We service masts, weather stations and small hydro plants in mountain valleys, and we build our own field equipment. We need an unmanned electric multirotor cargo drone to carry spare parts over the last stretch, where no road goes.

1. Load: 200 kg of spares in three cartons carried together: 600 x 200 x 270, 400 x 200 x 310 and 200 x 150 x 260 mm. They are loaded by hand from one side and lashed. The crew must be able to check the lashing from outside.
2. Endurance: 30 minutes in the air without load, and at least 6 minutes with the full load.
3. Our marked pads are 5.3 by 3.6 m. Nothing may stand over their edge, turning rotors included.
4. Empty mass with batteries: at most 160 kg, the limit of our handling cradles.
5. A level landing at 1 m/s with the full load must leave nothing bent.
6. If one motor, its supply or its wiring fails in flight, the drone must still land under control with the full load.
7. Batteries are changed on site without tools. No piece lifted for this may exceed 5 kg.
8. All rotors can be stopped by hand at the drone, and from outside the rotors. One broken wire in the stop circuit must not bring it down.
9. Use is outdoors, in dew and damp, at up to 25 °C. We do not fly in rain.
10. We build 20 a year and aim at €60,000 each for parts and labour.
11. Our shop has saws, lathes, milling machines, welding, sheet-metal cutting and forming, woodworking, printers and a paint booth. Regular suppliers do castings, forgings, extrusions, composites, plastic mouldings, heat treatment, plating, anodising, rubber and circuit boards.

**Design reasoning**

**What the loads come to**

My mass budget is 122 kg empty. Adding up the pieces in aluminium gives nearer 140 kg, so I size everything for 140 + 200 = 340 kg, or 3,335 N.

Landing is the hard case for the structure. I estimate that a leg and its arm give 190 N/mm at the foot. A quarter of the mass, 85 kg at 1 m/s, then pushes with 0.83 + √(0.83² + 85 x 0.19) ≈ 5 kN on each leg. Four legs stop 340 kg with 20 kN, so each kilogram on board presses with 59 N.

**Sixteen rotors on a narrow pad**

Eight single rotors would be simplest. If one fails, the opposite one must idle, and six must carry 556 N each. That calls for much larger motors. Sixteen discs of 1,090 mm laid out four by four need 4.36 m each way, and the pad is 3.6 m wide. I stack them in eight coaxial pairs, so a failed motor leaves its partner lifting at the same place.

A regular star of eight pods is at least 3.72 m wide even with its blade tips touching, which is also too much. So four long arms leave the hub's ends, 12.2° off its long axis, and two straight cross tubes lie over them with a pod at each end. Over the discs this measures 4.74 by 3.27 m. The closest axes are 1,147 mm apart, which leaves 57 mm between discs in plan, and those discs differ by 88 mm in height.

At full speed an upper rotor gives 355 N and a lower one 255 N. After the pods' drag I estimate 4,600 N in all. The lower propellers have more pitch, 330 against 280 mm, because they work in the upper ones' wash.

Full thrust needs about 15.5 N m at 3,800 rpm, against the motor's 17 peak. A 110 rpm/V winding gives 0.087 N m/A, so that is 178 A from a 200 A controller. Loaded hover needs about 11 N m, too close to the 11.5 rated for an estimate. At 360 kg it needs 11 x 360 / 340 = 11.6, so the larger motors called for below must be rated above that. The propeller is screwed straight to the motor, without a gearbox.

**One battery for each motor**

One central battery would weigh 48 kg, could fail as a whole and would need heavy cable along every arm. Each motor gets its own 46.8 V, 15 Ah pack of 3 kg beside it. Together they hold 16 x 46.8 x 15 = 11.2 kWh.

In loaded hover a pack gives nearly 100 A through 30 mΩ and makes about 280 W of heat. A fan in the lid therefore blows between the cells and out of the nose cap. From 25 °C I expect the cells to end at 51 °C, or 64 °C when aged, and they are rated to 80 °C.

The pack sits in a closed tube that slides onto two dowels and is held by two ball lock pins. Its plug is the only disconnect.

**Carrying the arms into the hub**

Carbon was the obvious tube. The arms, cross tubes and legs weigh about 12 kg in 7075 aluminium and would weigh about 7 kg in carbon of the same size. Five kilograms in 340 don't justify the price, so I use 80 mm aluminium tube, with 1.2 mm wall for arms and legs and 1 mm for cross tubes.

In landing, 5 kN acts 602 mm outboard of the outer hub clamp and gives 3,010 N m. The bare arm (section modulus 5.77 cm³) would see 522 MPa and yield at about 503. Thickening the whole arm to the same strength would add 1.3 kg. Instead a 590 mm sleeve, 0.43 kg, is bonded inside under all the root clamps. The modulus becomes 10.45 cm³ and the stress 288 MPa. Full thrust gives 610 x (1.48 + 0.426) = 1,163 N m there, which is milder.

Two clamps 295 mm apart turn the moment into a couple of 10.2 kN. A folded spar beside each arm carries it at 10,200 / (108 x 2.5) = 38 MPa of shear and is riveted to both hub plates. Ties and splices join front and rear spars at the waist. The hub clamps are 7075, because I estimate 390 MPa at their windows, above what 6061 bears.

The cross tubes rest on printed saddles and are held by folded straps. Each tube spans two long arms and passes its thrust to them, so these pods need no clamps in the hub.

**Legs that flex but do not yield**

Sprung legs would add mass and wear. A straight tube at 30° flexes instead, by about 26 mm together with its arm. At the end of its socket's spigot it carries 5,000 x 0.33 = 1,650 N m, or about 300 MPa with the thrust along it. Welded 6061 would yield, so the leg is 7075 tube, bonded and riveted onto a short welded 6061 socket.

The root carries 2,075 N m, and I estimate 220 MPa at the weld toes. It holds only if the welded root is solution treated and aged back to T6 before painting. That step is essential.

**A box that opens sideways**

The box hangs under the hub on four M8 bolts and has no top rails. Its 680 mm doorway passes the 600 mm carton sideways. Welded angle, with a tube under each long side, carries a plywood floor, and four eyes take the lashings. Clear polycarbonate panes let the crew see them.

**Signals and stopping**

Each controller has its own thin lead, run inside the tubes to its own plug in the hub. The tubes' harness holes lie on the neutral axes.

A single enable line would drop the drone if it broke. There are two channels, each from its own battery, and either one keeps all controllers enabled. The red button or the radio stop opens both. Boards must be varnished, and the hub is closed above and drained below.

**How twenty a year are made**

At this volume most pieces are sawn tube, or laser-cut sheet with simple folds. This needs no press tools, but every fold needs its radius and room for holes beside it. Milling from solid is kept for small blocks such as clamps and cargo hangers. Only the battery caps, 320 of each a year, justify injection moulds, so they have draft and even walls. Motors, controllers, packs, propellers, autopilot and radios are bought. The distribution board is our own.

**Assembly and service**

The spars, plates and end walls are riveted into a box first. The clamps go in from its open sides, and each sleeved arm slides through them before they are tightened. Then follow side walls, legs, cross tubes, pods, batteries, propellers and cargo box. An arm can be changed the same way. The hatch carries no leads.

**Check against the brief**

1. Load: the cartons fit and can be seen. Lift is 4,600 / 3,335 = 1.4 times the weight, below the usual 1.6. Full loads are for calm air and fresh packs. Thin mountain air lowers the lift further, so the buyer must name the highest pad before the drives are chosen. At the 160 kg limit the usual margin takes 1.6 x 360 x 9.81 = 5,650 N, or 19 N m a motor against its 17 peak: motors, controllers and packs must be a size larger, with plugs and fuses to suit, and their mass worked out against the 160 kg. To be tested.
2. Endurance: 11.2 kWh at 20 x √(143.5/140)³ = 20.8 kW is about 32 minutes empty, with new packs run flat. Loaded, 15 Ah at nearly 100 A would last 9 minutes, so I expect about 8 minutes. At 160 kg the empty drone takes 20 x √(160/140)³ = 24.4 kW, so the larger packs must still give at least 12.2 kWh when aged, and keep a reserve for landing. To be tested.
3. Pad: met, 4.74 by 3.27 m.
4. Mass: about 143.5 kg by estimate, over my own budget but under 160. Loaded, this is 1% more than I sized for. It leaves the larger drives at most 16.5 / 16 = 1.03 kg a motor, and whether this is enough must still be worked out. To be weighed.
5. Landing: nothing yields by these estimates, and a drop test must confirm it. The tubes of arms and legs stay below yield. The leg clamps take up to 16.7 kN. At 10.2 + 5 = 15.2 kN the hub clamps see 390 MPa. The leg clamps' crown is 12 mm deep instead of 13.75, so at the same thickness they might see 390 x 16.7 / 15.2 x (13.75/12)² = 563 MPa. They are therefore 16 mm thick instead of 12 and have no windows, which gives at most 563 x 12 / 16 = 422 MPa, and they are 7075, which yields at 503. The sill under the door and the rail opposite, both 40 x 40 x 3 mm angle, may each take half of the cargo's 11.8 kN over 680 mm. That is 500 N m, or about 400 MPa in the bare angle if its ends can turn, against a yield of 276. A 40 x 20 x 2 mm tube on edge under each adds 4.4 cm⁴ to the angle's 3.6 and brings this down to 400 x 3.6 / 8.0 = 180 MPa. Ends that can't turn would put 330 N m, or 270 MPa, into the corner posts, and 13 MPa of pull would bring them to yield. But the posts bend too: with a stiffness of 4 x 3.6 / 0.5 = 29 against the rail's 2 x 8.0 / 0.68 = 24, they take 330 x 29 / 53 = 180 N m, or 160 MPa with the pull. Metal softened by welding would still yield, so the box's welded frame is solution treated and aged back to T6 like the legs' roots. A 9 mm floor may reach about 50 MPa, near plywood's limit. The floor is 12 mm, which gives 50 x (9/12)² = 28 MPa for 0.8 kg more.
6. One failure: no pack serves two motors, nor does any lead or plug outside the hub. Inside it, the throttle pulses of eight motors share a lead, and CAN backs them up. I expect 3,900 N from the other fifteen, in trim. To be tested. Losing a whole pod leaves about 3,450 N, no useful reserve at full load; the larger drives raise it to 4,200, against at most 3,530 N of weight.
7. Batteries: met, without tools. The sixteen motor packs are about 3.5 kg each, or up to 3.5 + 1.03 = 4.53 kg with the larger drives. The two small hub batteries are charged in place. To change them, the crew turns out the hatch's ten wing screws by hand; nylon patches keep these from shaking loose. Beside the autopilot's tray a battery strap leaves only 22 mm for fingers, so these straps are hook-and-loop ones that close on top. Low folded stops on the hub's floor keep the batteries from sliding out endways.
8. Stop: met from outside by radio, and for one broken wire. Missed at the drone: the button works, but it sits on the hub, behind a gap of 500 mm between discs, so nobody should reach for it while they turn. It must move to the hub's side away from the door and get a push rod out through the gap there, ending level with the discs' edge, 1,635 mm from the middle. Its wires stay at the hub, so a rod that breaks off stops no motor. How the rod is carried over 1.35 m, so that neither shaking nor the rotors' wash can press the button in flight, must still be worked out. A shorted enable lead stops one motor.
9. Weather: the hatch has a gasket, the hub drains and the packs' boards are potted, but varnish for the hub's and lamps' boards must still be specified. Cell temperature is to be tested.
10. Cost: not costed, so not shown. Aluminium tube and folded sheet help, but parts and labour, larger drives included, must be added up against €60,000 before release.
11. Making: the shop and its regular suppliers cover the work, except for the thin 7075 tubes. These must be drawn, and a source for them has to be found.

The larger drives and the stop button's new place and push rod are still to be worked out, and the model that follows doesn't have them. I won't release it before both are in.

design.py (build123d, millimetres) builds the pieces and their assembly, and ends with product, the parts list, where each made piece names the folder of its shop programs. Its other words: bodies: what moves as one, the first standing still; joins: how the copies of a body hold; joints: a tree, each at 0 in the pose drawn; after: joints that move first; holds_by: the pair that keeps a setting, or hand, or load; stops: copies that meet at the end of a range; cables: drawn only; order: each copy with the way it comes from, and how far; show: about six seconds of the product at work; carries: the load of its use; yearly: how many are made in a year; spec: the ratings, loads, sizes and flows of such a product; drives: what moves each axis; tools: tool points with their payload; balances: it walks, flies, swims or balances. Part 1 of 4:

FILE: design.py
"""Heavy-lift cargo drone: sixteen rotors in eight coaxial pairs, on four long arms and two cross tubes."""

from itertools import pairwise
from math import cos, pi, radians, sin, sqrt, tan

from build123d import *


# Layout. A pod's frame has its origin on the rotor axis and x outward along its tube.
POD_X, POD_Y = 585, 1825  # rotor axis of a long arm
TOE = 12.2  # long arms spread from the hub's axis
CROSS_X, CROSS_Y = 1090, 795  # rotor axis of a cross tube
ARM_Z = 865  # long arms above the floor
CROSS_RISE = 88  # cross tubes above the long arms
CROSSING = (POD_Y - CROSS_Y) / cos(radians(TOE))  # from a long arm's pod to the cross tube
CROSSING_X = POD_X - CROSSING * sin(radians(TOE))
CLEAR = {3: 3.4, 4: 4.5, 5: 5.5, 6: 6.6, 8: 9}  # clearance holes
TAP_DRILL = {4: 3.3, 5: 4.2, 6: 5, 8: 6.8}
TAPPING_D, TAPPING_L, TAPPING_PILOT, TAPPING_CLEAR = 2.9, 13, 2.3, 3.2  # screws for plastics
SHEET, THIN_SHEET = 2, 1.5
BEND_R = 2
EDGE = 0.4  # edge break of milled pieces

ARM_D, ARM_WALL, CROSS_WALL = 80, 1.2, 1
ARM_NOSE, ARM_TAIL = 72, 1805  # tube beyond and behind the rotor axis
ARM_BORE, BORE_PLAY, BOND_LINE = ARM_D - 2 * ARM_WALL, 0.2, 0.4  # a side; the raw bore strays by 0.1
# One sleeve runs under both hub clamps and both leg clamps. It slides in dry on a land at each end, and a rivet keys its depth and turn.
# With the pin holes plugged, epoxy is then injected between the lands until it shows at the outer vent and at the relay hole,
# and from the relay hole on until it shows at the sleeve's own vent, just inside the arm's open tail
ARM_SLEEVE_D, ARM_SLEEVE_WALL, ARM_SLEEVE_ENDS = ARM_BORE - 2 * BOND_LINE, 1.1, (-1795, -1205)
LAND_D, LAND_L, LAND_RAMP = ARM_BORE - 2 * BORE_PLAY, 6, 1
SLEEVE_KEY_X, SLEEVE_PIN_HOLE, GLUE_HOLE, GLUE_VENT_IN, GLUE_RELAY_X = -1305, 6, 3, 10, -1495
SIGNAL_X, SIGNAL_HOLE = 10, 14  # grommet hole toward each controller; a lead's contacts go into their plug once it is drawn in
HOLDER_SCREW_X = 62  # screws of the lamp holder
RISER_AT, RISER_OUT = 90, 70  # a cross pod's harness changes tubes beside the crossing, by holes on their neutral axes
PIN_D, PIN_L, PIN_WALL, PIN_SLOT, PIN_PLAY = 5, 20, 1, 0.6, 0.2  # ISO 8752 pin that clocks a tube in its clamp
BUNG_D, BUNG_T, BUNG_HOLE = ARM_BORE - 0.1, 8, 13.5  # a foam bung in each long arm's tail steadies the leads of two pods

# Split clamps: M6 bolts are drawn to 5 N m and M5 to 2.5, which the 7075 tubes bear
SPLIT = 1  # gap between two halves
# With their bolts slack the halves of a hub clamp part by CLAMP_PLAY each, so that an arm slides through. They are drawn seated on the arm,
# before the bolts pull plates and flanges down on them
HUB_H, CLAMP_PLAY, CLAMP_END_PLAY = 54, 0.25, 0.5  # mid-plane to each hub plate; clamp to plate and flange; clamp to the spar's web
SEAT_PLAY, SEAT_LEAD_IN = 0.15, 1  # a hub clamp's seat is so much larger in radius than the tube, and has a chamfer at each end
HUB_CLAMP = dict(width=119, height=HUB_H - CLAMP_PLAY, thick=12, bolt=6, bolt_y=52, window=14, window_at=(34, 39))
LEG_CLAMP = HUB_CLAMP | dict(width=120, height=52, thick=16, window=0)  # solid, as its crown is lower and its load higher
POD_CLAMP = dict(width=104, height=52, thick=8, bolt=5, bolt_y=46, window=13, window_at=(32, 41))
CLAMP_RAMP = (27, 35, 8)  # from, to and radius of the step that lies under a spar's flange
CLAMP_CORNER = 2
CLAMP_BOLT_L = 120
HUB_CLAMPS_X = (-1480, -1775)  # along a long arm
LEG_CLAMPS_X = (-1230, -1380)
POD_CLAMPS_X = (-45, 45)

# Crossing
SADDLE_D, SADDLE_H = 64, 32
SADDLE_PEG_D, SADDLE_PEG_L, SADDLE_PEG_PLAY = 6, 4, 0.4  # in the top of the long arm
STRAP_W, STRAP_BOLT_Y, STRAP_REACH = 20, 53, 60
STRAP_BLOCK_W, STRAP_BLOCK_H, STRAP_HEEL = 12, 10, (8, 11)  # a block on each foot takes the bolt's pull into the bend; its heel lies beyond the bolt
STRAP_DROP = (CROSS_RISE - SPLIT) / 2  # tube axis to the underside of the feet

# Hub
TOP_T, DECK_T = SHEET, THIN_SHEET  # flight and landing both compress the upper plate
HUB_TOP, HUB_BOTTOM = HUB_H + TOP_T, HUB_H + DECK_T  # mid-plane to each outer face
HUB_X, HUB_Y, HUB_WAIST = 385, 404, 290
HUB_CORNER, WAIST_R = 12, 40
WALL_INSET = 6  # plate's edge to the middle of a red wall
WAIST_ANGLE = Vector(HUB_X - HUB_WAIST, HUB_Y).get_angle(Vector(0, 1))
SIDE_WALL_L, SIDE_WALL_T = 402, 1  # from the waist, along the wall
WALL_FLANGE, WALL_RIVET_IN = 20, 12  # the walls' riveted flanges keep the plates from buckling
SIDE_FLANGE_ENDS, SIDE_WALL_RIVETS = (20, 378), (35, 115, 195, 275, 355)
END_WALL_L, END_WALL_LAP, END_WALL_RIVETS = 412, 5.5, (-180, -60, 60, 180)  # its web runs on to the spars
CORNER_POST, CORNER_POST_TUBE = (358, 384), (12, 7)  # place; diameter and bore
CARGO_POST, CARGO_POST_TUBE, CARGO_BOLT_L = (214, 345), (14, 9), 130
# A spar beside each long arm takes the couple of its two clamps and rivets it into both plates; places are along the arm
SPAR_T, SPAR_FLANGE, SPAR_ENDS = 2.5, 24, (-1872, -1468)
CARGO_POST_L = 2 * (HUB_H - SPAR_T - CLAMP_PLAY)
SPAR_Y = HUB_CLAMP["width"] / 2 + CLAMP_END_PLAY + SPAR_T  # arm's axis to the back of the web
SPAR_RIVET_IN, SPAR_RIVETS, SPAR_HOLE_X = 14.5, (-1745, -1700, -1655, -1610, -1565), -1832
# At the waist a tie joins each flange of the front spar to that of the rear one, and a splice joins their webs
TIE_W, TIE_T, TIE_END, TIE_RIVETS = 18, 3, -1791, (-1861, -1841, -1821, -1801)
SPLICE_END, SPLICE_RIVET_X, SPLICE_RIVETS_Z = -1846, -1859, (-32, 0, 32)
DRAIN_D, DRAIN_AT = 5, (110, 290)  # they drain the avionics bay and vent its barometer
SPAR_GROMMET, TUBE_GROMMET = (20, 15, 24, 2), (SIGNAL_HOLE, 9, 15.5, 2.5)  # hole, bore, flange, lip; a pod's grommet closes on its one lead
LARGE_RIVET, SMALL_RIVET, RIVET_PLAY = (4.8, 10.1, 7), (4, 8.4, 5.8), 0.1  # body, head, set end
SPAR_RIVET_HOLE, RIVET_HOLE = LARGE_RIVET[0] + RIVET_PLAY, SMALL_RIVET[0] + RIVET_PLAY
HATCH, HATCH_T, HATCH_OPENING, HATCH_CORNER = (226, 536), 1.2, (186, 496), 15  # a plain lid, with no lead on it
HATCH_SCREWS = [(x, y) for x in (-103, 103) for y in (-245, -82, 82, 245)] + [(0, -258), (0, 258)]
WING_SCREW_L, WING_SCREW_HUB, WING_SCREW_WING = 8, (8, 4.6), (20, 2, 10.5)  # M4, turned by hand; the wing's height is from the hatch
GASKET_T, GASKET_SQUEEZED, HATCH_SPACER = 3, 2, (8, 4.3)  # a spacer round each screw sets the foam's squeeze
CLINCH_HOLE = 5.4

# Avionics
BOARD, BOARD_T, BOARD_HOLES, STANDOFF_H, STANDOFF_FLATS = (156, 116), 1.6, (142, 102), 12, 5.5
BOARD_HOLE, BOARD_CORNER = 3.2, 4
POD_PLUGS_Y = (11.5, 35)  # rows of the long arms' pods and of the cross pods
PLUG_H, PIN_PITCH, BATTERY_PIN_PITCH = 7, 2.5, 3.96  # JST XA, and VH for the batteries
POD_PLUGS = {"upper": (45, 6), "lower": (45, -6), "lamp": (69, 0)}  # from the board's middle line and from the pod's row
BOARD_PLUGS = {"battery A": (-30, 47), "battery B": (30, 47), "switch A": (-6, 47), "switch B": (6, 47), "stop A": (-30, 35), "stop B": (30, 35),
               "remote A": (-28, 23), "remote B": (28, 23), "upper pulses": (-18, 8), "lower pulses": (18, 8), "CAN": (0, -22),
               "main 5 V": (-22, -47), "backup 5 V": (22, -47), "charge": (0, 22)}
TRAY, TRAY_Y, TRAY_MOUNTS, TRAY_CORNER = (130, 70), -122, (112, 52), 8
# Four gel mounts of 0.35 N/mm along and 0.15 across carry 0.14 kg at 16 and 10 Hz; the rotors turn at 35 Hz and more
MOUNT_D, MOUNT_WAIST, MOUNT_H, MOUNT_STUD, MOUNT_PLATE = 14, 11, 20, 10, (15, 2)  # the hexagon plates take a spanner
AUTOPILOT, AUTOPILOT_CUBE, AUTOPILOT_HOLES = (94.5, 44.3, 17.3), (38.4, 38.4, 22), (80, 32)
PORT, PORT_PITCH, PORT_ROWS = (18, 6), (68, 10), 4  # its keyed sockets
RADIO, RADIO_AT = (30, 57, 13), (-60, 125)
RECEIVER, RECEIVER_AT = (27, 46, 14), (60, 125)
REMOTE_STOP, REMOTE_STOP_AT = (50, 60, 20), (0, 120)
AVIONICS_PACK, AVIONICS_PACK_Y, AVIONICS_PADS_X = (145, 48, 26), 205, (-50, 50)
PAD, PAD_SQUEEZED = (50, 18, 6), 4.2  # foam that takes up a battery's play
PACK_STRAP_W, PACK_STRAP_FOOT, PACK_STRAP_SCREW_Y = 40, 20, 37
BATTERY_STOP = (15, 14, 30)  # foot, height and width of the stop at each end of a battery; fingers reach in above it
# Receiver, antennas, switches and charge socket stand on the upper hub plate, beyond the ends of the hatch
GNSS_D, GNSS_H, GNSS_AT, GNSS_HOLE = 60, 16, (0, -320), 8
ANTENNA_D, ANTENNA_H, ANTENNA_STUD, ANTENNAS_AT = 12, 50, 11, ((-140, 345), (140, 345), (0, 355))
STOP_AT, STOP_D, STOP_COLLAR, STOP_HEAD, STOP_RISE, STOP_TRAVEL = (-70, 310), 16, (20, 5), (30, 14), 27, 4
STOP_NUT, STOP_BARREL, STOP_DEEP = (20, 4), 9.5, 28
SWITCH_AT, SWITCH_D, SWITCH_BUSH, SWITCH_CASE, SWITCH_NUT = (70, 310), 12, 12, (29, 19, 20), (14, 2.5)
SWITCH_PIVOT, SWITCH_LEVER, SWITCH_THROW = 8, 14, 22
CHARGE_AT, CHARGE_D, CHARGE_DEEP, CHARGE_FLANGE, CHARGE_NUT = (0, 305), 16, 10, (18, 3), (19, 3)
CHARGE_BARREL, CHARGE_MOUTH, CHARGE_PCD, CHARGE_CAP = (15, 10), (12, 6), 5, (1.5, 8)  # IEC 61076-2-101 M12 A; the cap's wall and depth
PANEL_PLAY = 0.2

# Legs and feet
# Only a thick socket is welded to plate and gussets; the leg is the arms' tube, bonded and riveted on its spigot, so no weld softens it.
# The root is welded with 4643 filler, then solution treated, quenched in polymer and aged back to T6 as one piece, before it is painted and bonded
LEG_D, LEG_WALL, LEG_L, LEG_SPLAY = ARM_D, ARM_WALL, 899, 30  # its lower end is cut level and drains into the foot
LEG_TOP_X = -1293  # where the leg's axis meets its plate
LEG_PLATE, LEG_PLATE_CORNER = (170, 124, 6), 6
LEG_PLATE_WINDOW, LEG_PLATE_WAIST = (70, 58), (120, 97)  # the window lies inside the socket; the waist leaves room for the gussets' welds
GUSSET_T, GUSSET_BACK, GUSSET_FRONT, GUSSET_L = 3, 92, 68, 90
GUSSET_HEEL = 16  # its depth under the inner clamp's bolts
SOCKET_WALL, SOCKET_L, SPIGOT_D, SPIGOT_L, SPIGOT_LEAD_IN = 5, 110, LAND_D, 60, 0.8  # the seam lies flush under the paint
SPIGOT_BORE, SPIGOT_ROOT, SPIGOT_RAMP, LEG_RIVET_S = 73, 8, 4, SOCKET_L + 35  # thinned from its root on; a rivet in each flank
# Two sleeves are bonded across the leg. A bush passes each cheek into each sleeve and takes the shear; the bolts draw the cheeks onto the leg's flanks
FOOT_BOLTS, FOOT_BOLT_L = (812, 876), 100  # along the leg
SLEEVE_TUBE, SLEEVE_HOLE, SLEEVE_L = (20, 16), 20.1, LEG_D
FOOT_BUSH, FOOT_BUSH_FLANGE, FOOT_BUSH_CHAMFER = (SLEEVE_TUBE[1] - 0.05, 10), (22, 2.5), 0.8  # diameter and length of each
FOOT_X, FOOT_L, FOOT_H, FOOT_CROWN = -878, 476, 117, 44
FOOT_TIP, FOOT_PAD, FOOT_ARCH = 12, 100, 22
FOOT_SEAM = 1  # between the two cheeks, over the sole
FOOT_SLOTS = [(118, 52, 90, 8), (115, 30, 50, 10), (60, 50, 34, 10)]  # x, z, length, width
FOOT_LIP, FOOT_LIP_L, FOOT_LIP_FROM = 11, 140, 26  # a lip folded in along each slope keeps the strip over the long slot straight; it starts clear of the leg
FOOT_WEB_L, FOOT_WEB_FLANGE, FOOT_RIVETS, FOOT_RIVET_IN = 368, 16, (62, 80, 176), 9  # a channel ties both cheeks from heel to toe, level with the arch
FOOT_WINDOW, FOOT_WINDOWS, FOOT_NOTCH = 52, (-140, -70, 0, 70, 140), 108  # they drain it; the leg comes down where its flanges are notched
SOLE = (94, 74, 3)

# Cargo box
BOX_X, BOX_Y, BOX_H, BOX_DROP = 510, 760, 540, 83  # its top lies BOX_DROP under the arms
ANGLE_W, ANGLE_T = 40, 3
# A tube on edge under the side rail and the sill shares their bending. The welded frame is solution treated and aged back to T6, as the leg roots are
RAIL_TUBE = (20, 40, 2)
FLOOR_T, FLOOR_PLAY, FLOOR_CORNER = 12, 0.5, 6
PANE_T, PANE_H, PANE_INSET = 1.5, 501, 8
PANE_RIVET_IN, POST_RIVETS_Z, RAIL_RIVET_Z = 24, (200, 490), 26
SIDE_RIVETS, END_RIVETS = (-240, 0, 240), (-120, 120)
PANE_HOLE, PANE_WASHER = 5, (9, 4.3, 0.8)  # room to expand, and the washer under each rivet's set end
HANGER_T, HANGER_BOSS, HANGER_CORNER = 18, 24, 3  # blocks between posts and hub
HANGER_SCREW_IN, HANGER_THREAD, HANGER_DRILLED, HANGER_BOLT_THREAD = 26, 11, 15, 22
EYE_X, EYE_IN, EYE_SLOT = 150, 22, (44, 22)  # lashing eyes on the end rails, and their room in the floor
EYE_RING, EYE_COLLAR, EYE_SHANK = (36, 8), (20, 3), 13  # ring and wire; diameter and height; M6
# The far side of the box is a door
DOOR_TOP, DOOR_LAP, DOOR_GAP, DOOR_RIM, DOOR_RIVET_IN, DOOR_CORNER = 500, 8, 5, 26, 17, 6
DOOR_LIP, DOOR_LIP_SHORT, DOOR_SWING = 10, (30, 6), 154  # its lips end short of the hinges and of the corners; it opens until it meets a leg
HINGE, HINGE_KNUCKLE, HINGE_PIN, HINGE_HOLES, HINGES_Z = (40, 40, PANE_T), 5.5, 2.5, (13, 12), (120, 420)
LATCH_IN, LATCH_D, LATCH_FLATS, LATCH_HEAD, LATCH_NUT, LATCH_TURN = 22, 16, 13.5, (20, 3), (19, 2.5), 90
LATCH_SPINDLE, LATCH_SQUARE, LATCH_WING, LATCH_CAM = 11, 6, (30, 5, 14), (30, 13, 2)
CARTONS = {"Dark carton": ((150, 200, 260), (-100, -240)), "Tall carton": ((200, 400, 310), (-110, 110)),
           "Long carton": ((200, 600, 270), (115, 20))}
CARTON_WALL = 3

# Drive: one motor and its controller on one plate; the lower drive is the upper one turned over
MOTOR_PLATE_T, MOTOR_PLATE, MOTOR_PLATE_CORNER, MOTOR_PLATE_TAB = 3, (106, 108), 6, (72, 76)  # the controller's tab: width, and reach from the axis
MOTOR_Z = POD_CLAMP["height"] + MOTOR_PLATE_T
MOTOR_PCD, MOTOR_THREAD = 50, 10  # motor base: four M5 on a 50 circle
VENT_D, VENT_R, SHAFT_HOLE = 18, 31, 26  # cooling air through plate and motor
TERMINALS, TERMINALS_ANGLE, LEAD_PITCH, LEAD_Z = (8, 32, 8), -90, 10, 14  # the phase leads leave the base midway between two pod bolts
MOTOR_D, BASE_D, BASE_H, BASE_FLOOR = 96, 92, 18, 3
BELL_Z, BELL_CAP_Z, BELL_SHOULDER_Z, BELL_TOP_Z = 20, 66, 74, 92
NECK_D, SEAT_D, SEAT_T, SEAT_Z = 24, 48, 10, 120
STATOR_D, STATOR_H, STATOR_Z, STATOR_SLOTS, COIL_RISE = 84, 40, 22, 24, 6
MAGNETS, MAGNET_T, MAGNET_W, AIR_GAP, BELL_WALL = 28, 2, 7.5, 0.5, 1.5
FLUX_RING_T = 2.4  # steel behind the magnets, bonded into the bell's skirt up to a shoulder
FLUX_RING_D = STATOR_D + 2 * (AIR_GAP + MAGNET_T + FLUX_RING_T)
BEARING_TUBE_D, BEARING, BEARINGS_Z = 36, (12, 28, 8), (4, 56)  # 6001-2RS
INNER_RING_D, SHAFT_BORE, RUNNING_PLAY = 17, 8, 0.05
PILOT_D, PILOT_L, PROP_PCD = 10, 20, 32  # propeller seat: 10 pilot, four M4 on a 32 circle
PROP_D, PROP_HUB_D, PROP_HUB_H = 1090, 66, 32
UPPER_PITCH, LOWER_PITCH = 280, 330  # the lower one works in the upper one's wash, at the same speed and torque
BLADE = [(16, 46, 28, 0), (50, 50, 24, 10), (100, 68, 17, 22), (180, 84, 12, None), (270, 80, 9, None), (370, 68, 7, None),
         (460, 53, 5, None), (518, 38, 3.5, None), (PROP_D / 2, 18, 2, None)]  # radius, chord, thickness, angle near the root
PROP_ANGLE = 45
CAP_T, CAP_CHAMFER, CAP_SPIGOT_L, CAP_PLAY = 4, 1.5, 4, 0.1
ESC, ESC_Y, ESC_WALL, ESC_TOP = (96, 18, 100), -67, 3, 12  # speed controller
ESC_FINS, ESC_FIN, ESC_SCREW_X, ESC_THREAD, ESC_COVER_T = 12, (2, 20), 28, 10, 2
PLUG, PLUG_NOSE, PLUG_POLES, PLUG_GRIP = (32, 14, 28), (8, 10, 24), 14, 0.06
PHASE_PLUG, PHASE_NOSE, PHASE_SOCKET = (30, 13, 34), (8, 9, 30), (14, 14, 38)  # the motor's three leads slant across the fins into it
PHASE_AT, PHASE_SLANT = (-26, -103, -12), 25  # the socket's mouth
PHASE_RUNS, PHASE_OUTS = (80, 60, 40), (56, 68, 80)  # straight lead behind the plug and before the motor; the three bends lie one inside the other

TUBE_D, TUBE_WALL, TUBE_L, TUBE_FRONT, TUBE_Z = 100, 0.8, 455, -85, 98
PACK, PACK_CORNER, PACK_PLAY = (400, 68, 68), 12, 0.5  # 39 steel-cased 21700 cells with their fuse and balancing board, sold to 0.5 across and 1 along
# Air runs between its nine columns of cells, whose ends and board are potted; a fan in the lid drives it in at the rear and out of the nose cap
PACK_SHELL, CELL_D, CELL_PITCH, CELL_HOLDER, PACK_INLET, PACK_PLENUM = 0.8, 21.3, 22, 1.5, 52, (2, 10)  # the plenum's wall and length
FAN, FAN_CORNER, FAN_DUCT, FAN_HUB, FAN_SCREWS, FAN_BLADES, FAN_STRUT = (60, 60, 25), 4, 57, 31, (50, 4.3), 5, 3
LINER_D, LINER_WALL, LINER_DRAFT, POCKET_L = TUBE_D - 2 * TUBE_WALL - 0.8, 2, 0.75, 10
LINER_SLOPE = tan(radians(LINER_DRAFT))
RIB_T, RIB_PITCH, RIB_STEP = 2.4, 40, 3.5  # the lid's ribs also hold the fan
LID_L, LID_STOP, LID_BOSS, LID_RIM = 35, 3, 6, 3
LID_SCREW_X, NOSE_SCREW_X = 13, -12  # from the tube's rear and front end
NOSE_L = TUBE_L - LID_L - PACK[0]
LEAD_Y, LEADS_Z, LEAD_WINDOW, LEAD_LIP = -8, (14, 28), (16, 30), 1.5  # the pack's plug passes the window; a slit grommet then grips its leads
VENT_W, VENT_PITCH, VENTS, VENT_L, VENT_SHORT = 6, 8.5, 7, 56, 29  # slots of both caps; those under the leads' window are short
# Two pairs of jaws stay on the arm. Each cap has two ears with rubber bushes that grip their pins. The nose slides onto two dowels, each pressed in up to a
# collar that the ear then shuts in; two ball lock pins go through the lid's ears, and either alone keeps the tube on
EAR_AT, EAR_D, EAR_ROOT, EAR_BOSS_D, EAR_L = (42, 58), 16, 30, 12.5, 10  # from the arm's axis
EAR_BUSH, EAR_LIP = (8, 4.8, 11, 1.1), 1  # hole, bore, flange, lip; the lip as a lock pin squeezes it
DOWEL_D, DOWEL_L, DOWEL_TIP, DOWEL_COLLAR, DOWEL_SHANK = 5, 15, (3, 2.5), (8, 1.5), (5.025, 7.5)  # diameter and length of each; the shank is s6 in an H7 hole
LOCK_GRIP, LOCK_TIP, LOCK_BALL, LOCK_OVER, LOCK_SHOULDER, LOCK_HANDLE, LOCK_BUTTON = 20, 6, 1.6, 5.6, (9, 2), (32, 12, 13), (6, 3.5)
JAW_T, JAW_RING, JAW_NECK, JAW_HORN_D, JAW_PLAY = 8, 4, 24, 12, 0.5
JAW_SCREW_Z, JAW_SCREW_ROOM, JAW_BOSS = 44, 4.5, (52, 12)
JAWS_X = (TUBE_FRONT + LINER_WALL + EAR_LIP + JAW_PLAY + DOWEL_COLLAR[1] + JAW_T / 2, TUBE_FRONT - TUBE_L + EAR_LIP + JAW_T / 2)
PANEL, PANEL_T, PANEL_CORNER = (472, 96), 0.8, 4  # on the long arms only

# Lamp
LAMP_X, LAMP_DROP, LAMP_D, LAMP_ROOM = 84, 18, 100, 76
HOLDER_SPIGOT_L, HOLDER_WALL, HOLDER_BOSS = 18, 2.5, (14, 8)
HOLDER_CLIP, CLIP_THROAT = (9, 3), 2.4  # takes the lead's pull off its plug
LAMP_BOARD_D, LAMP_BOARD_PLAY, LAMP_DRAIN = 84, 0.5, 3  # the board lies sunk in the holder, under the dome's gasket
LAMP_SCREW_R, LAMP_SCREW_COUNT, LAMP_BOSS_D = 45, 6, 5.4  # a boss round each screw sets the foam's squeeze
LAMP_PLUG, LAMP_PLUG_H = (0, 2), 5
DOME_R, DOME_T, DOME_FILLET = 38, 1.4, 3

# Cables
POWER_D, SIGNAL_D, WIRE_D, FAN_LEAD_D = 6.5, 4, 3, 2
CABLE_BEND = 3.3  # radius in diameters
PLUS_LOOP = [(-61, ESC_Y, 95), (-106, ESC_Y, 62)]  # corners of the battery leads beside a pod
MINUS_LOOP = [(-58, ESC_Y - 8, 108), (-120, ESC_Y, 68)]
HARNESS_Z, HARNESS_END, HARNESS_DIP = 2.9, -330, 12  # a pod's three leads run side by side, above or below the arm's axis, until they part
HARNESS_LAY = {"upper": (2.1, -0.7), "lower": (-2.1, -0.7), "lamp": (0, 2.3)}  # across it, and away from that axis
LAMP_SLACK = (-200, -290, 21, 20)  # a loop in the tube, which lets the lamp board be plugged in outside it
FAN_LEAD = [(18, 10, FAN[1] / 2), (18, 10, 42), (60, 10, 42), (60, 10, PACK[2] / 2)]  # from the lid, between two ribs

LOW = (Align.CENTER, Align.CENTER, Align.MIN)
HIGH = (Align.CENTER, Align.CENTER, Align.MAX)
QUARTERS = [(-1, -1), (1, -1), (1, 1), (-1, 1)]


# Frames: where each station of the aircraft stands

def spot(frame, *point):
    return (frame * Pos(*point)).position


def way(frame, *direction):
    return spot(frame, *direction) - frame.position


def corners(x, y):
    return [(sx * x, sy * y) for sx, sy in QUARTERS]


def ring(radius, count, start):
    return [(radius * cos(radians(start + 360 * k / count)), radius * sin(radians(start + 360 * k / count))) for k in range(count)]


HUB = Pos(0, 0, ARM_Z)
ARMS = [Pos(sx * POD_X, sy * POD_Y, ARM_Z) * Rot(0, 0, sy * (90 - sx * TOE)) for sx, sy in QUARTERS]
PODS = ARMS + [Pos(sx * CROSS_X, sy * CROSS_Y, ARM_Z + CROSS_RISE) * Rot(0, 0, 90 - 90 * sx) for sx, sy in QUARTERS]
OVER = Rot(180, 0, 0)
TURNS = [Location(), OVER]
ENDS = [Location(), Rot(0, 0, 180)]
DRIVES = [pod * turn for pod in PODS for turn in TURNS]
MOTORS = [drive * Pos(0, 0, MOTOR_Z) for drive in DRIVES]
ROTORS = [motor * Rot(0, 0, PROP_ANGLE) for motor in MOTORS]
PROPS = [rotor * Pos(0, 0, SEAT_Z + PROP_HUB_H / 2) * TURNS[k % 2] for k, rotor in enumerate(ROTORS)]
POD_SPIN = [1, -1, 1, -1, -1, 1, -1, 1]  # of the upper rotor; 1 is anticlockwise from above
SPIN = [spin * side for spin in POD_SPIN for side in (1, -1)]
ESC_PLACE = Pos(0, ESC_Y, POD_CLAMP["height"])
ESCS = [drive * ESC_PLACE for drive in DRIVES]
PHASE_MOUTH = Pos(PHASE_AT) * Rot(0, -PHASE_SLANT, 0)  # within a drive
TUBES = [drive * Pos(TUBE_FRONT, 0, TUBE_Z) for drive in DRIVES]
LAMPS = [pod * Location(Plane((LAMP_X, 0, -LAMP_DROP), x_dir=(0, 1, 0), z_dir=(1, 0, 0))) for pod in PODS]
LEG_DROP = LEG_CLAMP["height"] + LEG_PLATE[2]
LEG_TOP = Pos(LEG_TOP_X, 0, -LEG_DROP)
LEGS = [arm * LEG_TOP * Rot(0, -LEG_SPLAY, 0) for arm in ARMS]
FOOT_BASE = Pos(FOOT_X, 0, SOLE[2] - ARM_Z)
FEET = [arm * FOOT_BASE for arm in ARMS]
CROSS_TUBES = [HUB * end * Pos(0, -CROSS_Y, CROSS_RISE) for end in ENDS]
CROSSINGS = [Pos(sx * CROSSING_X, sy * CROSS_Y, ARM_Z + CROSS_RISE) for sx, sy in QUARTERS]
HANDS = [sx * sy for sx, sy in QUARTERS]
ROOTS = [arm * TURNS[hand < 0] for arm, hand in zip(ARMS, HANDS)]  # a long arm's frame with +y toward its spar
SPARS = [root * Location(Plane((0, SPAR_Y, 0), x_dir=(1, 0, 0), z_dir=(0, -1, 0))) for root in ROOTS]
STRAPS = [(crossing, arm * Pos(-CROSSING, 0, 0) * OVER) for crossing, arm in zip(CROSSINGS, ARMS)]
CARGO = Pos(0, 0, ARM_Z - BOX_DROP - BOX_H)
DECK = HUB * Pos(0, 0, -HUB_H)
ROOF = HUB * Pos(0, 0, HUB_TOP + GASKET_SQUEEZED + HATCH_T)
TOP = HUB * Pos(0, 0, HUB_TOP)
BOARD_PLACE = DECK * Pos(0, 0, STANDOFF_H)
TRAY_PLACE = DECK * Pos(0, TRAY_Y, MOUNT_H)
SWITCH_PLACE = TOP * Pos(*SWITCH_AT, -TOP_T)
# A box wall's frame: x along it, y up, z outward from its outer face.
BOX_WALLS = [CARGO * Rot(0, 0, 90 * k) * Pos(0, -(BOX_X if k % 2 else BOX_Y) / 2, 0) * Rot(90, 0, 0) for k in range(4)]
DOOR = BOX_WALLS[3]
BOX_CORNERS = [CARGO * Pos(x, y, 0) * Rot(0, 0, 90 * k) for k, (x, y) in enumerate(corners(BOX_X / 2, BOX_Y / 2))]


# Standard parts

def socket_screw(d, length):
    head, key = {4: (7, 3), 5: (8.5, 4), 6: (10, 5), 8: (13, 6)}[d]
    with BuildPart() as screw:
        Cylinder(head / 2, d, align=LOW)
        chamfer(screw.edges().group_by(Axis.Z)[-1], d / 12)
        Cylinder(d / 2, length, align=HIGH)
        with BuildSketch(Plane.XY.offset(d)):
            RegularPolygon(key / 2, 6, major_radius=False)
        extrude(amount=-0.55 * d, mode=Mode.SUBTRACT)
    return screw.part


def round_head_screw(d, length, head, height, key):
    with BuildPart() as screw:
        with BuildSketch(Plane.XZ):
            Polygon((0, -length), (d / 2, -length), (d / 2, 0), (head / 2, 0), (head / 2, 0.2 * height), (0.44 * head, 0.55 * height),
                    (0.25 * head, height), (0, height), align=None)
        revolve(axis=Axis.Z)
        with BuildSketch(Plane.XY.offset(height)):
            RegularPolygon(key / 2, 6, major_radius=False)
        extrude(amount=-0.6 * height, mode=Mode.SUBTRACT)
    return screw.part


def button_screw(d, length):
    return round_head_screw(d, length, 1.9 * d, 0.55 * d, {3: 2, 4: 2.5, 6: 4}[d])


def lock_nut(d):
    flats, metal, height = {4: (7, 3.2, 5), 5: (8, 4.7, 6.2), 6: (10, 5.2, 7)}[d]
    with BuildPart() as nut:
        with BuildSketch():
            RegularPolygon(flats / 2, 6, major_radius=False)
        extrude(amount=metal)
        Cylinder(0.45 * flats, height, align=LOW)
        Hole(d / 2)
    return nut.part


def blind_rivet(d, head, bulb, grip):
    """As set, with the stump of its mandrel."""
    r = d / 2
    with BuildPart() as rivet:
        with BuildSketch(Plane.XZ):
            Polygon((0, 0.42 * d), (r, 0.4 * d), (head / 2, 0.15 * d), (head / 2, 0), (r, 0), (r, -grip), (bulb / 2, -grip),
                    (bulb / 2, -grip - r), (r, -grip - d), (0, -grip - d), align=None)
        revolve(axis=Axis.Z)
    return rivet.part


def washer(d, bore, thick):
    with BuildPart() as disc:
        Cylinder(d / 2, thick, align=LOW)
        Hole(bore / 2)
    return disc.part


def grommet(hole, bore, flange, lip, panel):
    with BuildPart() as rubber:
        with Locations((0, 0, lip / 2), (0, 0, -panel - lip / 2)):
            Cylinder(flange / 2, lip)
        fillet(rubber.edges().filter_by(GeomType.CIRCLE), 0.4 * lip)
        Cylinder(hole / 2, panel, align=HIGH)
        Hole(bore / 2)
    return rubber.part


def tube_grommet(bore):
    """As it lies round the wall of an arm along x, whose axis is at z = -ARM_D / 2."""
    hole, _, flange, lip = TUBE_GROMMET
    r = ARM_D / 2
    with BuildPart() as rubber:
        Cylinder(flange / 2, r)
        with BuildSketch(Plane.YZ), Locations((0, -r)):
            Circle(r)
            Circle(r - ARM_WALL, mode=Mode.SUBTRACT)
        extrude(amount=flange, both=True, mode=Mode.SUBTRACT)
        Cylinder(hole / 2, r)
        with BuildSketch(Plane.YZ), Locations((0, -r)):
            Circle(r + lip)
            Circle(r - ARM_WALL - lip, mode=Mode.SUBTRACT)
        extrude(amount=flange, both=True, mode=Mode.INTERSECT)
        Hole(bore / 2)
    return rubber.part


def make_lock_pin():
    """Locked, with its balls out; its button is drawn fixed."""
    with BuildPart() as pin:
        Cylinder(DOWEL_D / 2, LOCK_GRIP + LOCK_TIP, align=HIGH)
        chamfer(pin.edges().sort_by(Axis.Z)[0], 0.15 * DOWEL_D)
        with Locations((0, 0, -LOCK_GRIP - LOCK_BALL / 2)), PolarLocations((LOCK_OVER - LOCK_BALL) / 2, 2, 90):
            Sphere(LOCK_BALL / 2)
        Cylinder(LOCK_SHOULDER[0] / 2, LOCK_SHOULDER[1], align=LOW)
        with BuildSketch(Plane.XY.offset(LOCK_SHOULDER[1])):
            SlotOverall(*LOCK_HANDLE[:2])
        extrude(amount=LOCK_HANDLE[2])
        fillet(pin.edges().group_by(Axis.Z)[-1], LOCK_HANDLE[1] / 8)
        with Locations((0, 0, LOCK_SHOULDER[1] + LOCK_HANDLE[2])):
            Cylinder(LOCK_BUTTON[0] / 2, LOCK_BUTTON[1], align=LOW)
    return pin.part


def make_lashing_eye():
    outer, wire = EYE_RING
    with BuildPart() as eye:
        Cylinder(6 / 2, EYE_SHANK, align=HIGH)
        Cylinder(EYE_COLLAR[0] / 2, EYE_COLLAR[1], align=LOW)
        with Locations(Pos(0, 0, (outer + 1) / 2) * Rot(90, 0, 0)):
            Torus((outer - wire) / 2, wire / 2)
    return eye.part


def make_tapping_screw():
    return round_head_screw(TAPPING_D, TAPPING_L, 5.6, 2.4, 2)


def make_wing_screw():
    (hub, boss), (span, thick, rise) = WING_SCREW_HUB, WING_SCREW_WING
    with BuildPart() as screw:
        with Locations((0, 0, boss / 2)):
            Box(span, thick, rise - boss / 2, align=LOW)
        fillet(screw.edges().filter_by(Axis.Y).group_by(Axis.Z)[-1], span / 8)
        Cylinder(hub / 2, boss, align=LOW)
        Cylinder(4 / 2, WING_SCREW_L, align=HIGH)
    return screw.part


def make_spring_pin():
    """As driven home; it is 0.5 larger before."""
    with BuildPart() as pin:
        Cylinder(PIN_D / 2, PIN_L, align=HIGH)
        chamfer(pin.edges().filter_by(GeomType.CIRCLE), PIN_WALL, PIN_WALL / 2)
        Hole(PIN_D / 2 - PIN_WALL)
        Box(PIN_SLOT, PIN_D, PIN_L, align=(Align.CENTER, Align.MAX, Align.MAX), mode=Mode.SUBTRACT)
    return pin.part


def make_clinch_nut():
    with BuildPart() as nut:
        Cylinder(7.9 / 2, 2, align=LOW)
        Cylinder(CLINCH_HOLE / 2, 0.9, align=HIGH)
        Hole(4 / 2)
    return nut.part


def make_standoff():
    with BuildPart() as standoff:
        Cylinder(0.59 * STANDOFF_FLATS, STANDOFF_H, align=LOW)
        chamfer(standoff.edges().filter_by(GeomType.CIRCLE), 0.08 * STANDOFF_FLATS)
        with BuildSketch():
            RegularPolygon(STANDOFF_FLATS / 2, 6, major_radius=False, rotation=30)
        extrude(amount=STANDOFF_H, mode=Mode.INTERSECT)
        Hole(3 / 2)
    return standoff.part


# Arms and clamps

def pod_holes():
    """Holes at a tube's end as (x from the rotor axis, outward direction, diameter)."""
    sides = [(x, (0, s, 0), d) for x, d in ((SIGNAL_X, SIGNAL_HOLE), (HOLDER_SCREW_X, TAPPING_CLEAR)) for s in (1, -1)]
    return sides + [(POD_CLAMPS_X[0], (0, 0, -1), PIN_D + PIN_PLAY)]


def pin_holes(ends, d):
    """In the top of a long arm, which is in compression, under each leg clamp and hub clamp between ends."""
    return [(x, (0, 0, 1), d) for x in LEG_CLAMPS_X + HUB_CLAMPS_X if ends[0] < x < ends[1]]


SLEEVE_KEY = (SLEEVE_KEY_X, (0, 1, 0), RIVET_HOLE)


def arm_sleeve_holes():
    return pin_holes(ARM_SLEEVE_ENDS, SLEEVE_PIN_HOLE) + [SLEEVE_KEY, (ARM_SLEEVE_ENDS[0] + GLUE_VENT_IN, (0, -1, 0), GLUE_HOLE)]


def long_arm_holes():
    vents = GLUE_RELAY_X, ARM_SLEEVE_ENDS[1] - GLUE_VENT_IN
    glue = [(sum(vents) / 2, (0, -1, 0), GLUE_HOLE)] + [(x, (0, 1, 0), GLUE_HOLE) for x in vents]
    crossing = [(-CROSSING, (0, 0, 1), SADDLE_PEG_D), (-CROSSING - RISER_AT, (0, 1, 0), SIGNAL_HOLE)]
    return pod_holes() + pin_holes((-ARM_TAIL, 0), PIN_D + PIN_PLAY) + crossing + glue + [SLEEVE_KEY]


def cross_tube_holes():
    half = [(CROSS_X + x, out, d) for x, out, d in pod_holes()] + [(CROSSING_X, (0, 0, 1), RIVET_HOLE)]
    return [(s * x, out, d) for s in (1, -1) for x, out, d in half] + [(s * CROSSING_X + RISER_AT, (0, 1, 0), SIGNAL_HOLE) for s in (1, -1)]


def battery_tube_holes():
    return [(x, (0, s, 0), TAPPING_CLEAR) for x in (NOSE_SCREW_X, LID_SCREW_X - TUBE_L) for s in (1, -1)]


def drilled_tube(d, wall, start, end, holes):
    with BuildPart() as tube:
        with BuildSketch(Plane.YZ.offset(start)):
            Circle(d / 2)
            Circle(d / 2 - wall, mode=Mode.SUBTRACT)
        extrude(amount=end - start)
        for x, out, size in holes:
            with Locations(Plane((x, 0, 0), z_dir=out)):
                Cylinder(size / 2, d, align=LOW, mode=Mode.SUBTRACT)
    return tube.part


def make_long_arm():
    return drilled_tube(ARM_D, ARM_WALL, -ARM_TAIL, ARM_NOSE, long_arm_holes())


def make_arm_sleeve():
    (start, end), bore = ARM_SLEEVE_ENDS, ARM_SLEEVE_D / 2 - ARM_SLEEVE_WALL
    land = [(0, bore), (0, LAND_D / 2 - EDGE), (EDGE, LAND_D / 2), (LAND_L, LAND_D / 2), (LAND_L + LAND_RAMP, ARM_SLEEVE_D / 2)]
    with BuildPart() as sleeve:
        with BuildSketch():
            Polygon(*[(end - x, r) for x, r in land], *[(start + x, r) for x, r in reversed(land)], align=None)
        revolve(axis=Axis.X)
        for x, out, size in arm_sleeve_holes():
            with Locations(Plane((x, 0, 0), z_dir=out)):
                Cylinder(size / 2, ARM_D, align=LOW, mode=Mode.SUBTRACT)
    return sleeve.part


def make_cross_tube():
    return drilled_tube(ARM_D, CROSS_WALL, -CROSS_X - ARM_NOSE, CROSS_X + ARM_NOSE, cross_tube_holes())


def make_arm_bung():
    with BuildPart() as bung:
        with BuildSketch():
            Circle(BUNG_D / 2)
            Circle(BUNG_HOLE / 2, mode=Mode.SUBTRACT)
        extrude(amount=BUNG_T)
    return bung.part


def clamp_half(width, height, thick, bolt, bolt_y, window, window_at, in_spar=False):
    """Half of a split clamp round an arm that runs along x. In a spar, its +y end lies under the flange, and its wider seat bears on the arm's crown."""
    play = SEAT_PLAY * in_spar
    with BuildPart() as half:
        with BuildSketch(Plane.YZ) as outline:
            if in_spar:
                start, end, radius = CLAMP_RAMP
                step = height - SPAR_T
                Polygon((-width / 2, SPLIT / 2), (width / 2, SPLIT / 2), (width / 2, step), (end, step), (start, height), (-width / 2, height), align=None)
                for corner, r in (((width / 2, step), SPAR_T), ((end, step), radius), ((-width / 2, height), CLAMP_CORNER)):
                    fillet(outline.vertices().sort_by_distance((*corner, 0))[0], r)
            else:
                with Locations((0, SPLIT / 2)):
                    Rectangle(width, height - SPLIT / 2, align=(Align.CENTER, Align.MIN))
                fillet(outline.vertices().group_by(Axis.Y)[-1], CLAMP_CORNER)
            with Locations((0, -play)):
                Circle(ARM_D / 2 + play, mode=Mode.SUBTRACT)
            if window:
                with Locations(window_at, (-window_at[0], window_at[1])):
                    Circle(window / 2, mode=Mode.SUBTRACT)
        extrude(amount=thick / 2, both=True)
        if in_spar:
            chamfer(half.edges().filter_by(GeomType.CIRCLE).group_by(SortBy.RADIUS)[-1], SEAT_LEAD_IN)
        with Locations((0, bolt_y, 0), (0, -bolt_y, 0)):
            Hole(CLEAR[bolt] / 2)
        Hole(PIN_D / 2)  # for the pin; in a spar it is tapped M5 for a lock screw
    return half.part


def make_hub_clamp():
    return clamp_half(**HUB_CLAMP, in_spar=True)


def make_leg_clamp():
    return clamp_half(**LEG_CLAMP)


def make_pod_clamp():
    return clamp_half(**POD_CLAMP)


def cross_saddle(hand):
    """Lies between the cross tube, along x above it, and the long arm; its peg locates it on the long arm."""
    with BuildPart() as saddle:
        Cylinder(SADDLE_D / 2, SADDLE_H)
        for z, turn in ((CROSS_RISE / 2, 0), (-CROSS_RISE / 2, 90 - hand * TOE)):
            with Locations(Pos(0, 0, z) * Rot(0, 0, turn) * Rot(0, 90, 0)):
                Cylinder(ARM_D / 2, 2 * SADDLE_D, mode=Mode.SUBTRACT)
        Cylinder((SADDLE_PEG_D - SADDLE_PEG_PLAY) / 2, (CROSS_RISE - ARM_D) / 2 + SADDLE_PEG_L, align=HIGH)
        chamfer(saddle.edges().filter_by(GeomType.CIRCLE).filter_by(lambda e: e.radius < SADDLE_PEG_D and e.is_closed), 0.8)
    return saddle.part


def make_cross_saddle_right():
    return cross_saddle(1)


def make_cross_saddle_left():
    return cross_saddle(-1)


def strap_feet(hand):
    """Where the two diagonals of a strap end on its +y side; the other ends lie opposite."""
    return [hand * STRAP_BOLT_Y * tan(radians(TOE)) + s * STRAP_BOLT_Y / cos(radians(TOE)) for s in (1, -1)]


def strap_bolts(hand):
    return [(s * x, s * STRAP_BOLT_Y) for x in strap_feet(hand) for s in (1, -1)]


def cross_strap(hand):
    """An X of sheet rolled over a tube along x, with a foot in each corner of the crossing."""
    r, foot_z = ARM_D / 2, -STRAP_DROP
    with BuildPart() as strap:
        with BuildSketch(Plane.YZ):
            Circle(r + SHEET)
            Circle(r, mode=Mode.SUBTRACT)
        extrude(amount=2 * STRAP_REACH, both=True)
        with BuildPart(mode=Mode.INTERSECT):
            for x in strap_feet(hand):
                with BuildSketch(Plane.XY, mode=Mode.PRIVATE) as band:
                    with Locations((0, r + SHEET / 2)):
                        Rectangle(STRAP_W, 4 * SHEET)
                loft([band.face().moved(Pos(x * (1 - k / 6), 0, 0) * Rot(15 * k, 0, 0)) for k in range(13)])
        for x in strap_feet(hand):
            for end in ENDS:
                with BuildSketch(Plane(end * Plane.YZ.offset(x).location)) as leg:
                    Polygon((r, 0), (r, foot_z), (STRAP_REACH, foot_z), (STRAP_REACH, foot_z + SHEET), (r + SHEET, foot_z + SHEET), (r + SHEET, 0), align=None)
                    fillet(leg.vertices().sort_by_distance((r, foot_z, 0))[0], BEND_R + SHEET)
                    fillet(leg.vertices().sort_by_distance((r + SHEET, foot_z + SHEET, 0))[0], BEND_R)
                extrude(amount=STRAP_W / 2, both=True)
        with Locations(*strap_bolts(hand)):
            Hole(CLEAR[5] / 2)
        Hole(RIVET_HOLE / 2)  # a rivet in the upper strap locates and clocks the cross tube
    return strap.part


def make_cross_strap_right():
    return cross_strap(1)


def make_cross_strap_left():
    return cross_strap(-1)


def strap_block_outline():
    """Along a strap's foot, from its bolt: the round nose fills the bend, and the heel stands on the other strap's foot."""
    nose, (near, far), drop = ARM_D / 2 + SHEET - STRAP_BOLT_Y, STRAP_HEEL, SHEET + SPLIT
    with BuildSketch() as outline:
        Polygon((nose, 0), (near, 0), (near, -drop), (far, -drop), (far, STRAP_BLOCK_H), (nose, STRAP_BLOCK_H), align=None)
        fillet(outline.vertices().group_by(Axis.Y)[-1], 2 * BEND_R)
        fillet(outline.vertices().sort_by_distance((nose, 0, 0))[0], BEND_R)
    return outline.sketch


def make_strap_block():
    with BuildPart() as block:
        extrude(Plane.YZ * strap_block_outline(), amount=STRAP_BLOCK_W / 2, both=True)
        Hole(CLEAR[5] / 2)
    return block.part


# Hub

SIDE_WALL = Pos(HUB_WAIST - WALL_INSET, 0, 0)  # the corner of its middle line
SIDE_WALL_LEGS = [Rot(0, 0, s * (90 - WAIST_ANGLE)) for s in (1, -1)]
END_WALL = Location(Plane((0, HUB_Y - WALL_INSET + THIN_SHEET / 2, 0), x_dir=(1, 0, 0), z_dir=(0, -1, 0)))
WAIST_X = -(POD_Y + SPAR_Y * sin(radians(TOE))) / cos(radians(TOE))  # along an arm, where the backs of two spars would meet
WAIST, WAIST_LEG = Pos(spot(SPARS[2], WAIST_X, 0, 0).X, 0, 0), Rot(0, 0, 90 - TOE)
SPAR_RIVETS_AT, TIE_RIVETS_AT = ([tuple(spot(spar, x, 0, SPAR_RIVET_IN))[:2] for spar in SPARS for x in row] for row in (SPAR_RIVETS, TIE_RIVETS))

END_RIVETS_AT = [tuple(spot(end * END_WALL, x, 0, WALL_RIVET_IN))[:2] for end in ENDS for x in END_WALL_RIVETS]
SIDE_WALL_HOLES = [spot(leg, x, s * (WALL_RIVET_IN - SIDE_WALL_T / 2), 0) for leg, s in zip(SIDE_WALL_LEGS, (1, -1)) for x in SIDE_WALL_RIVETS]
SIDE_RIVETS_AT = [tuple(spot(end * SIDE_WALL, *hole))[:2] for end in ENDS for hole in SIDE_WALL_HOLES]
LOCK_SCREWS_AT = [tuple(spot(arm, x, 0, 0))[:2] for arm in ARMS for x in HUB_CLAMPS_X]
CARGO_POST_PLACE = SPARS[2].inverse() * HUB * Pos(*CARGO_POST)  # within a spar
BOARD_SCREWS = corners(BOARD_HOLES[0] / 2, BOARD_HOLES[1] / 2)
TRAY_SCREWS = corners(TRAY_MOUNTS[0] / 2, TRAY_MOUNTS[1] / 2)
AUTOPILOT_SCREWS = corners(AUTOPILOT_HOLES[0] / 2, AUTOPILOT_HOLES[1] / 2)
PACK_STRAP_SCREWS = [(0, s * AVIONICS_PACK_Y + t * PACK_STRAP_SCREW_Y) for s in (-1, 1) for t in (-1, 1)]


def clamp_bolts(frames, stations, clamp):
    return [frame * Pos(x, s * clamp["bolt_y"], 0) for frame in frames for x in stations for s in (1, -1)]


def hub_plate_outline():
    with BuildSketch() as outline:
        Polygon((HUB_X, -HUB_Y), (HUB_WAIST, 0), (HUB_X, HUB_Y), (-HUB_X, HUB_Y), (-HUB_WAIST, 0), (-HUB_X, -HUB_Y), align=None)
        fillet(outline.vertices().group_by(Axis.Y)[1], WAIST_R)
        fillet(outline.vertices().filter_by(lambda v: abs(v.Y) > HUB_Y - 1), HUB_CORNER)
        bolts = [tuple(bolt.position)[:2] for bolt in clamp_bolts(ARMS, HUB_CLAMPS_X, HUB_CLAMP)] + corners(*CORNER_POST)
        for places, d in ((bolts, CLEAR[6]), (corners(*CARGO_POST), CLEAR[8]), (SPAR_RIVETS_AT + TIE_RIVETS_AT, SPAR_RIVET_HOLE),
                          (END_RIVETS_AT + SIDE_RIVETS_AT, RIVET_HOLE)):
            with Locations(*places):
                Circle(d / 2, mode=Mode.SUBTRACT)
    return outline.sketch


def make_lower_hub_plate():
    with BuildPart() as plate:
        extrude(hub_plate_outline(), amount=DECK_T)
        for places, d in ((BOARD_SCREWS, CLEAR[3]), ([(x, TRAY_Y + y) for x, y in TRAY_SCREWS], CLEAR[4]), (PACK_STRAP_SCREWS, CLINCH_HOLE),
                          (corners(*DRAIN_AT), DRAIN_D)):
            with Locations(*places):
                Hole(d / 2)
    return plate.part


def make_upper_hub_plate():
    with BuildPart() as plate:
        extrude(hub_plate_outline(), amount=TOP_T)
        with BuildSketch():
            RectangleRounded(*HATCH_OPENING, HATCH_CORNER)
        extrude(amount=TOP_T, mode=Mode.SUBTRACT)
        for places, d in ((HATCH_SCREWS, CLINCH_HOLE), (LOCK_SCREWS_AT, CLEAR[5]), (ANTENNAS_AT, CLEAR[6]), ([GNSS_AT], GNSS_HOLE),
                          ([STOP_AT], STOP_D + PANEL_PLAY), ([SWITCH_AT], SWITCH_D + PANEL_PLAY), ([CHARGE_AT], CHARGE_D + PANEL_PLAY)):
            with Locations(*places):
                Hole(d / 2)
    return plate.part


def make_hatch_gasket():
    with BuildPart() as gasket:
        with BuildSketch():
            RectangleRounded(*HATCH, HATCH_CORNER)
            RectangleRounded(*HATCH_OPENING, HATCH_CORNER, mode=Mode.SUBTRACT)
        extrude(amount=GASKET_T)
        with Locations(*HATCH_SCREWS):
            Hole(HATCH_SPACER[0] / 2)
    return gasket.part


def make_hatch():
    with BuildPart() as hatch:
        with BuildSketch():
            RectangleRounded(*HATCH, HATCH_CORNER)
        extrude(amount=HATCH_T)
        with Locations(*HATCH_SCREWS):
            Hole(CLEAR[4] / 2)
    return hatch.part


def channel(ends, width, flange, thick, radius, web_holes, flange_holes, lap=0, notch=0):
    """Along x, the back of its web on z = 0; the web is lap longer at each end, and the flanges are cut away over a notch in the middle.
    Web holes are (x, y, diameter), flange holes (x, z, diameter)."""
    with BuildPart() as part:
        with BuildSketch(Plane.YZ.offset(ends[0])) as section:
            Rectangle(width, flange, align=(Align.CENTER, Align.MIN))
            fillet(section.vertices().group_by(Axis.Y)[0], radius + thick)
            with Locations((0, thick)):
                RectangleRounded(width - 2 * thick, 2 * flange, radius, align=(Align.CENTER, Align.MIN), mode=Mode.SUBTRACT)
        extrude(amount=ends[1] - ends[0])
        with Locations((sum(ends) / 2, 0, 0)):
            if notch:
                Box(notch, width, flange, align=LOW, mode=Mode.SUBTRACT)
            Box(ends[1] - ends[0] + 2 * lap, width - 2 * (radius + thick), thick, align=LOW)
        for x, y, d in web_holes:
            with Locations((x, y, 0)):
                Cylinder(d / 2, thick, align=LOW, mode=Mode.SUBTRACT)
        for x, z, d in flange_holes:
            with Locations(Pos(x, 0, z) * Rot(90, 0, 0)):
                Cylinder(d / 2, width, mode=Mode.SUBTRACT)
    return part.part


SPAR = dict(ends=SPAR_ENDS, width=2 * HUB_H, flange=SPAR_FLANGE, thick=SPAR_T, radius=SPAR_T,
            web_holes=[(SPLICE_RIVET_X, z, SPAR_RIVET_HOLE) for z in SPLICE_RIVETS_Z] + [(SPAR_HOLE_X, 0, SPAR_GROMMET[0])],
            flange_holes=[(x, SPAR_RIVET_IN, SPAR_RIVET_HOLE) for x in TIE_RIVETS + SPAR_RIVETS] + [(x, SPAR_Y - HUB_CLAMP["bolt_y"], CLEAR[6]) for x in HUB_CLAMPS_X]
            + [(CARGO_POST_PLACE.position.X, CARGO_POST_PLACE.position.Z, CLEAR[8])])
END_CHANNEL = dict(ends=(-END_WALL_L / 2, END_WALL_L / 2), width=2 * HUB_H, flange=WALL_FLANGE, thick=THIN_SHEET, radius=BEND_R,
                   web_holes=[], flange_holes=[(x, WALL_RIVET_IN, RIVET_HOLE) for x in END_WALL_RIVETS], lap=END_WALL_LAP)
SIDE_CHANNEL = dict(ends=SIDE_FLANGE_ENDS, width=2 * HUB_H, flange=WALL_FLANGE, thick=SIDE_WALL_T, radius=SIDE_WALL_T,
                    web_holes=[], flange_holes=[(x, WALL_RIVET_IN, RIVET_HOLE) for x in SIDE_WALL_RIVETS])


def make_spar():
    return channel(**SPAR)


def make_end_wall():
    return channel(**END_CHANNEL)


def make_side_wall():
    """Two channels that meet in a round waist."""
    with BuildPart() as wall:
        with BuildSketch():
            with BuildLine():
                tips = [spot(leg, SIDE_WALL_L, 0, 0) for leg in SIDE_WALL_LEGS]
                FilletPolyline(tips[0], (0, 0), tips[1], radius=WAIST_R + WALL_INSET)
            trace(line_width=SIDE_WALL_T)
        extrude(amount=HUB_H - 2 * SIDE_WALL_T, both=True)
        with Locations(*[leg * turn * Rot(-90, 0, 0) * Pos(0, 0, -SIDE_WALL_T / 2) for leg, turn in zip(SIDE_WALL_LEGS, TURNS)]):
            add(channel(**SIDE_CHANNEL))
    return wall.part


def make_spar_tie():
    """Lies inside the flanges of two spars; its origin is where their backs would meet."""
    edges = SPAR_RIVET_IN - TIE_W / 2, SPAR_RIVET_IN + TIE_W / 2
    with BuildPart() as tie:
        with BuildSketch() as outline:
            Polygon(*[(edge / cos(radians(TOE)), 0) for edge in edges], *[spot(WAIST_LEG, TIE_END - WAIST_X, -edge, 0) for edge in reversed(edges)], align=None)
            with Locations(*[spot(WAIST_LEG, x - WAIST_X, -SPAR_RIVET_IN, 0) for x in TIE_RIVETS]):
                Circle(SPAR_RIVET_HOLE / 2, mode=Mode.SUBTRACT)
            mirror(about=Plane.XZ)
            fillet(outline.vertices().filter_by(lambda v: abs(v.Y) < 0.01), TIE_W)
        extrude(amount=TIE_T / 2, both=True)
    return tie.part


def make_web_splice():
    """Lies on the backs of two spars, with the same origin."""
    with BuildPart() as splice:
        with BuildSketch():
            with BuildLine():
                tip = spot(WAIST_LEG, SPLICE_END - WAIST_X, SHEET / 2, 0)
                FilletPolyline(tip, (-SHEET / 2 / cos(radians(TOE)), 0), (tip.X, -tip.Y), radius=BEND_R + SHEET / 2)
            trace(line_width=SHEET)
        extrude(amount=HUB_H - SPLIT, both=True)
        with Locations(*[turn * WAIST_LEG * Pos(SPLICE_RIVET_X - WAIST_X, 0, z) * Rot(90, 0, 0) for turn in TURNS for z in SPLICE_RIVETS_Z]):
            Cylinder(SPAR_RIVET_HOLE / 2, 3 * SHEET, mode=Mode.SUBTRACT)
    return splice.part


def bush(d, bore, length):
    with BuildPart() as part:
        Cylinder(d / 2, length)
        chamfer(part.edges().filter_by(GeomType.CIRCLE), 0.5)
        Hole(bore / 2)
    return part.part


def make_hub_post():
    return bush(*CORNER_POST_TUBE, 2 * HUB_H)


def make_cargo_post():
    return bush(*CARGO_POST_TUBE, CARGO_POST_L)


# Avionics

def make_distribution_board():
    with BuildPart() as board:
        with BuildSketch():
            RectangleRounded(*BOARD, BOARD_CORNER)
        extrude(amount=BOARD_T)
        with Locations(*BOARD_SCREWS):
            Hole(BOARD_HOLE / 2)
    return board.part


def make_autopilot_tray():
    with BuildPart() as tray:
        with BuildSketch():
            RectangleRounded(*TRAY, TRAY_CORNER)
        extrude(amount=SHEET)
        with Locations(*TRAY_SCREWS):
            Hole(CLEAR[4] / 2)
        with Locations(*AUTOPILOT_SCREWS):
            Hole(CLEAR[3] / 2)
    return tray.part


def make_tray_mount():
    """A waisted column of gel between two plates with studs."""
    flats, plate = MOUNT_PLATE
    with BuildPart() as mount:
        with BuildSketch(Plane.XZ):
            with BuildLine():
                Polyline((MOUNT_D / 2, plate), (0, plate), (0, MOUNT_H - plate), (MOUNT_D / 2, MOUNT_H - plate))
                ThreePointArc((MOUNT_D / 2, MOUNT_H - plate), (MOUNT_WAIST / 2, MOUNT_H / 2), (MOUNT_D / 2, plate))
            make_face()
        revolve(axis=Axis.Z)
        with BuildSketch(Plane.XY, Plane.XY.offset(MOUNT_H - plate)):
            RegularPolygon(flats / 2, 6, major_radius=False)
        extrude(amount=plate)
        with Locations((0, 0, -MOUNT_STUD), (0, 0, MOUNT_H)):
            Cylinder(4 / 2, MOUNT_STUD, align=LOW)
    return mount.part


def case(size, corner):
    with BuildPart() as box:
        with BuildSketch():
            RectangleRounded(*size[:2], corner)
        extrude(amount=size[2])
    return box.part


def make_autopilot():
    with BuildPart() as autopilot:
        add(case(AUTOPILOT, 4))
        with Locations((0, 0, AUTOPILOT[2])):
            add(case(AUTOPILOT_CUBE, 2))
            with GridLocations(*PORT_PITCH, 2, PORT_ROWS):
                Box(*PORT, 2, mode=Mode.SUBTRACT)
        with Locations(*AUTOPILOT_SCREWS):
            Cylinder(3 / 2, 6, align=LOW, mode=Mode.SUBTRACT)
    return autopilot.part


def make_avionics_battery():
    with BuildPart() as pack:
        Box(*AVIONICS_PACK, align=LOW)
        chamfer(pack.edges().group_by(Axis.Z)[-1], BEND_R)
    return pack.part


def make_battery_pad():
    with BuildPart() as pad:
        Box(*PAD, align=LOW)
    return pad.part
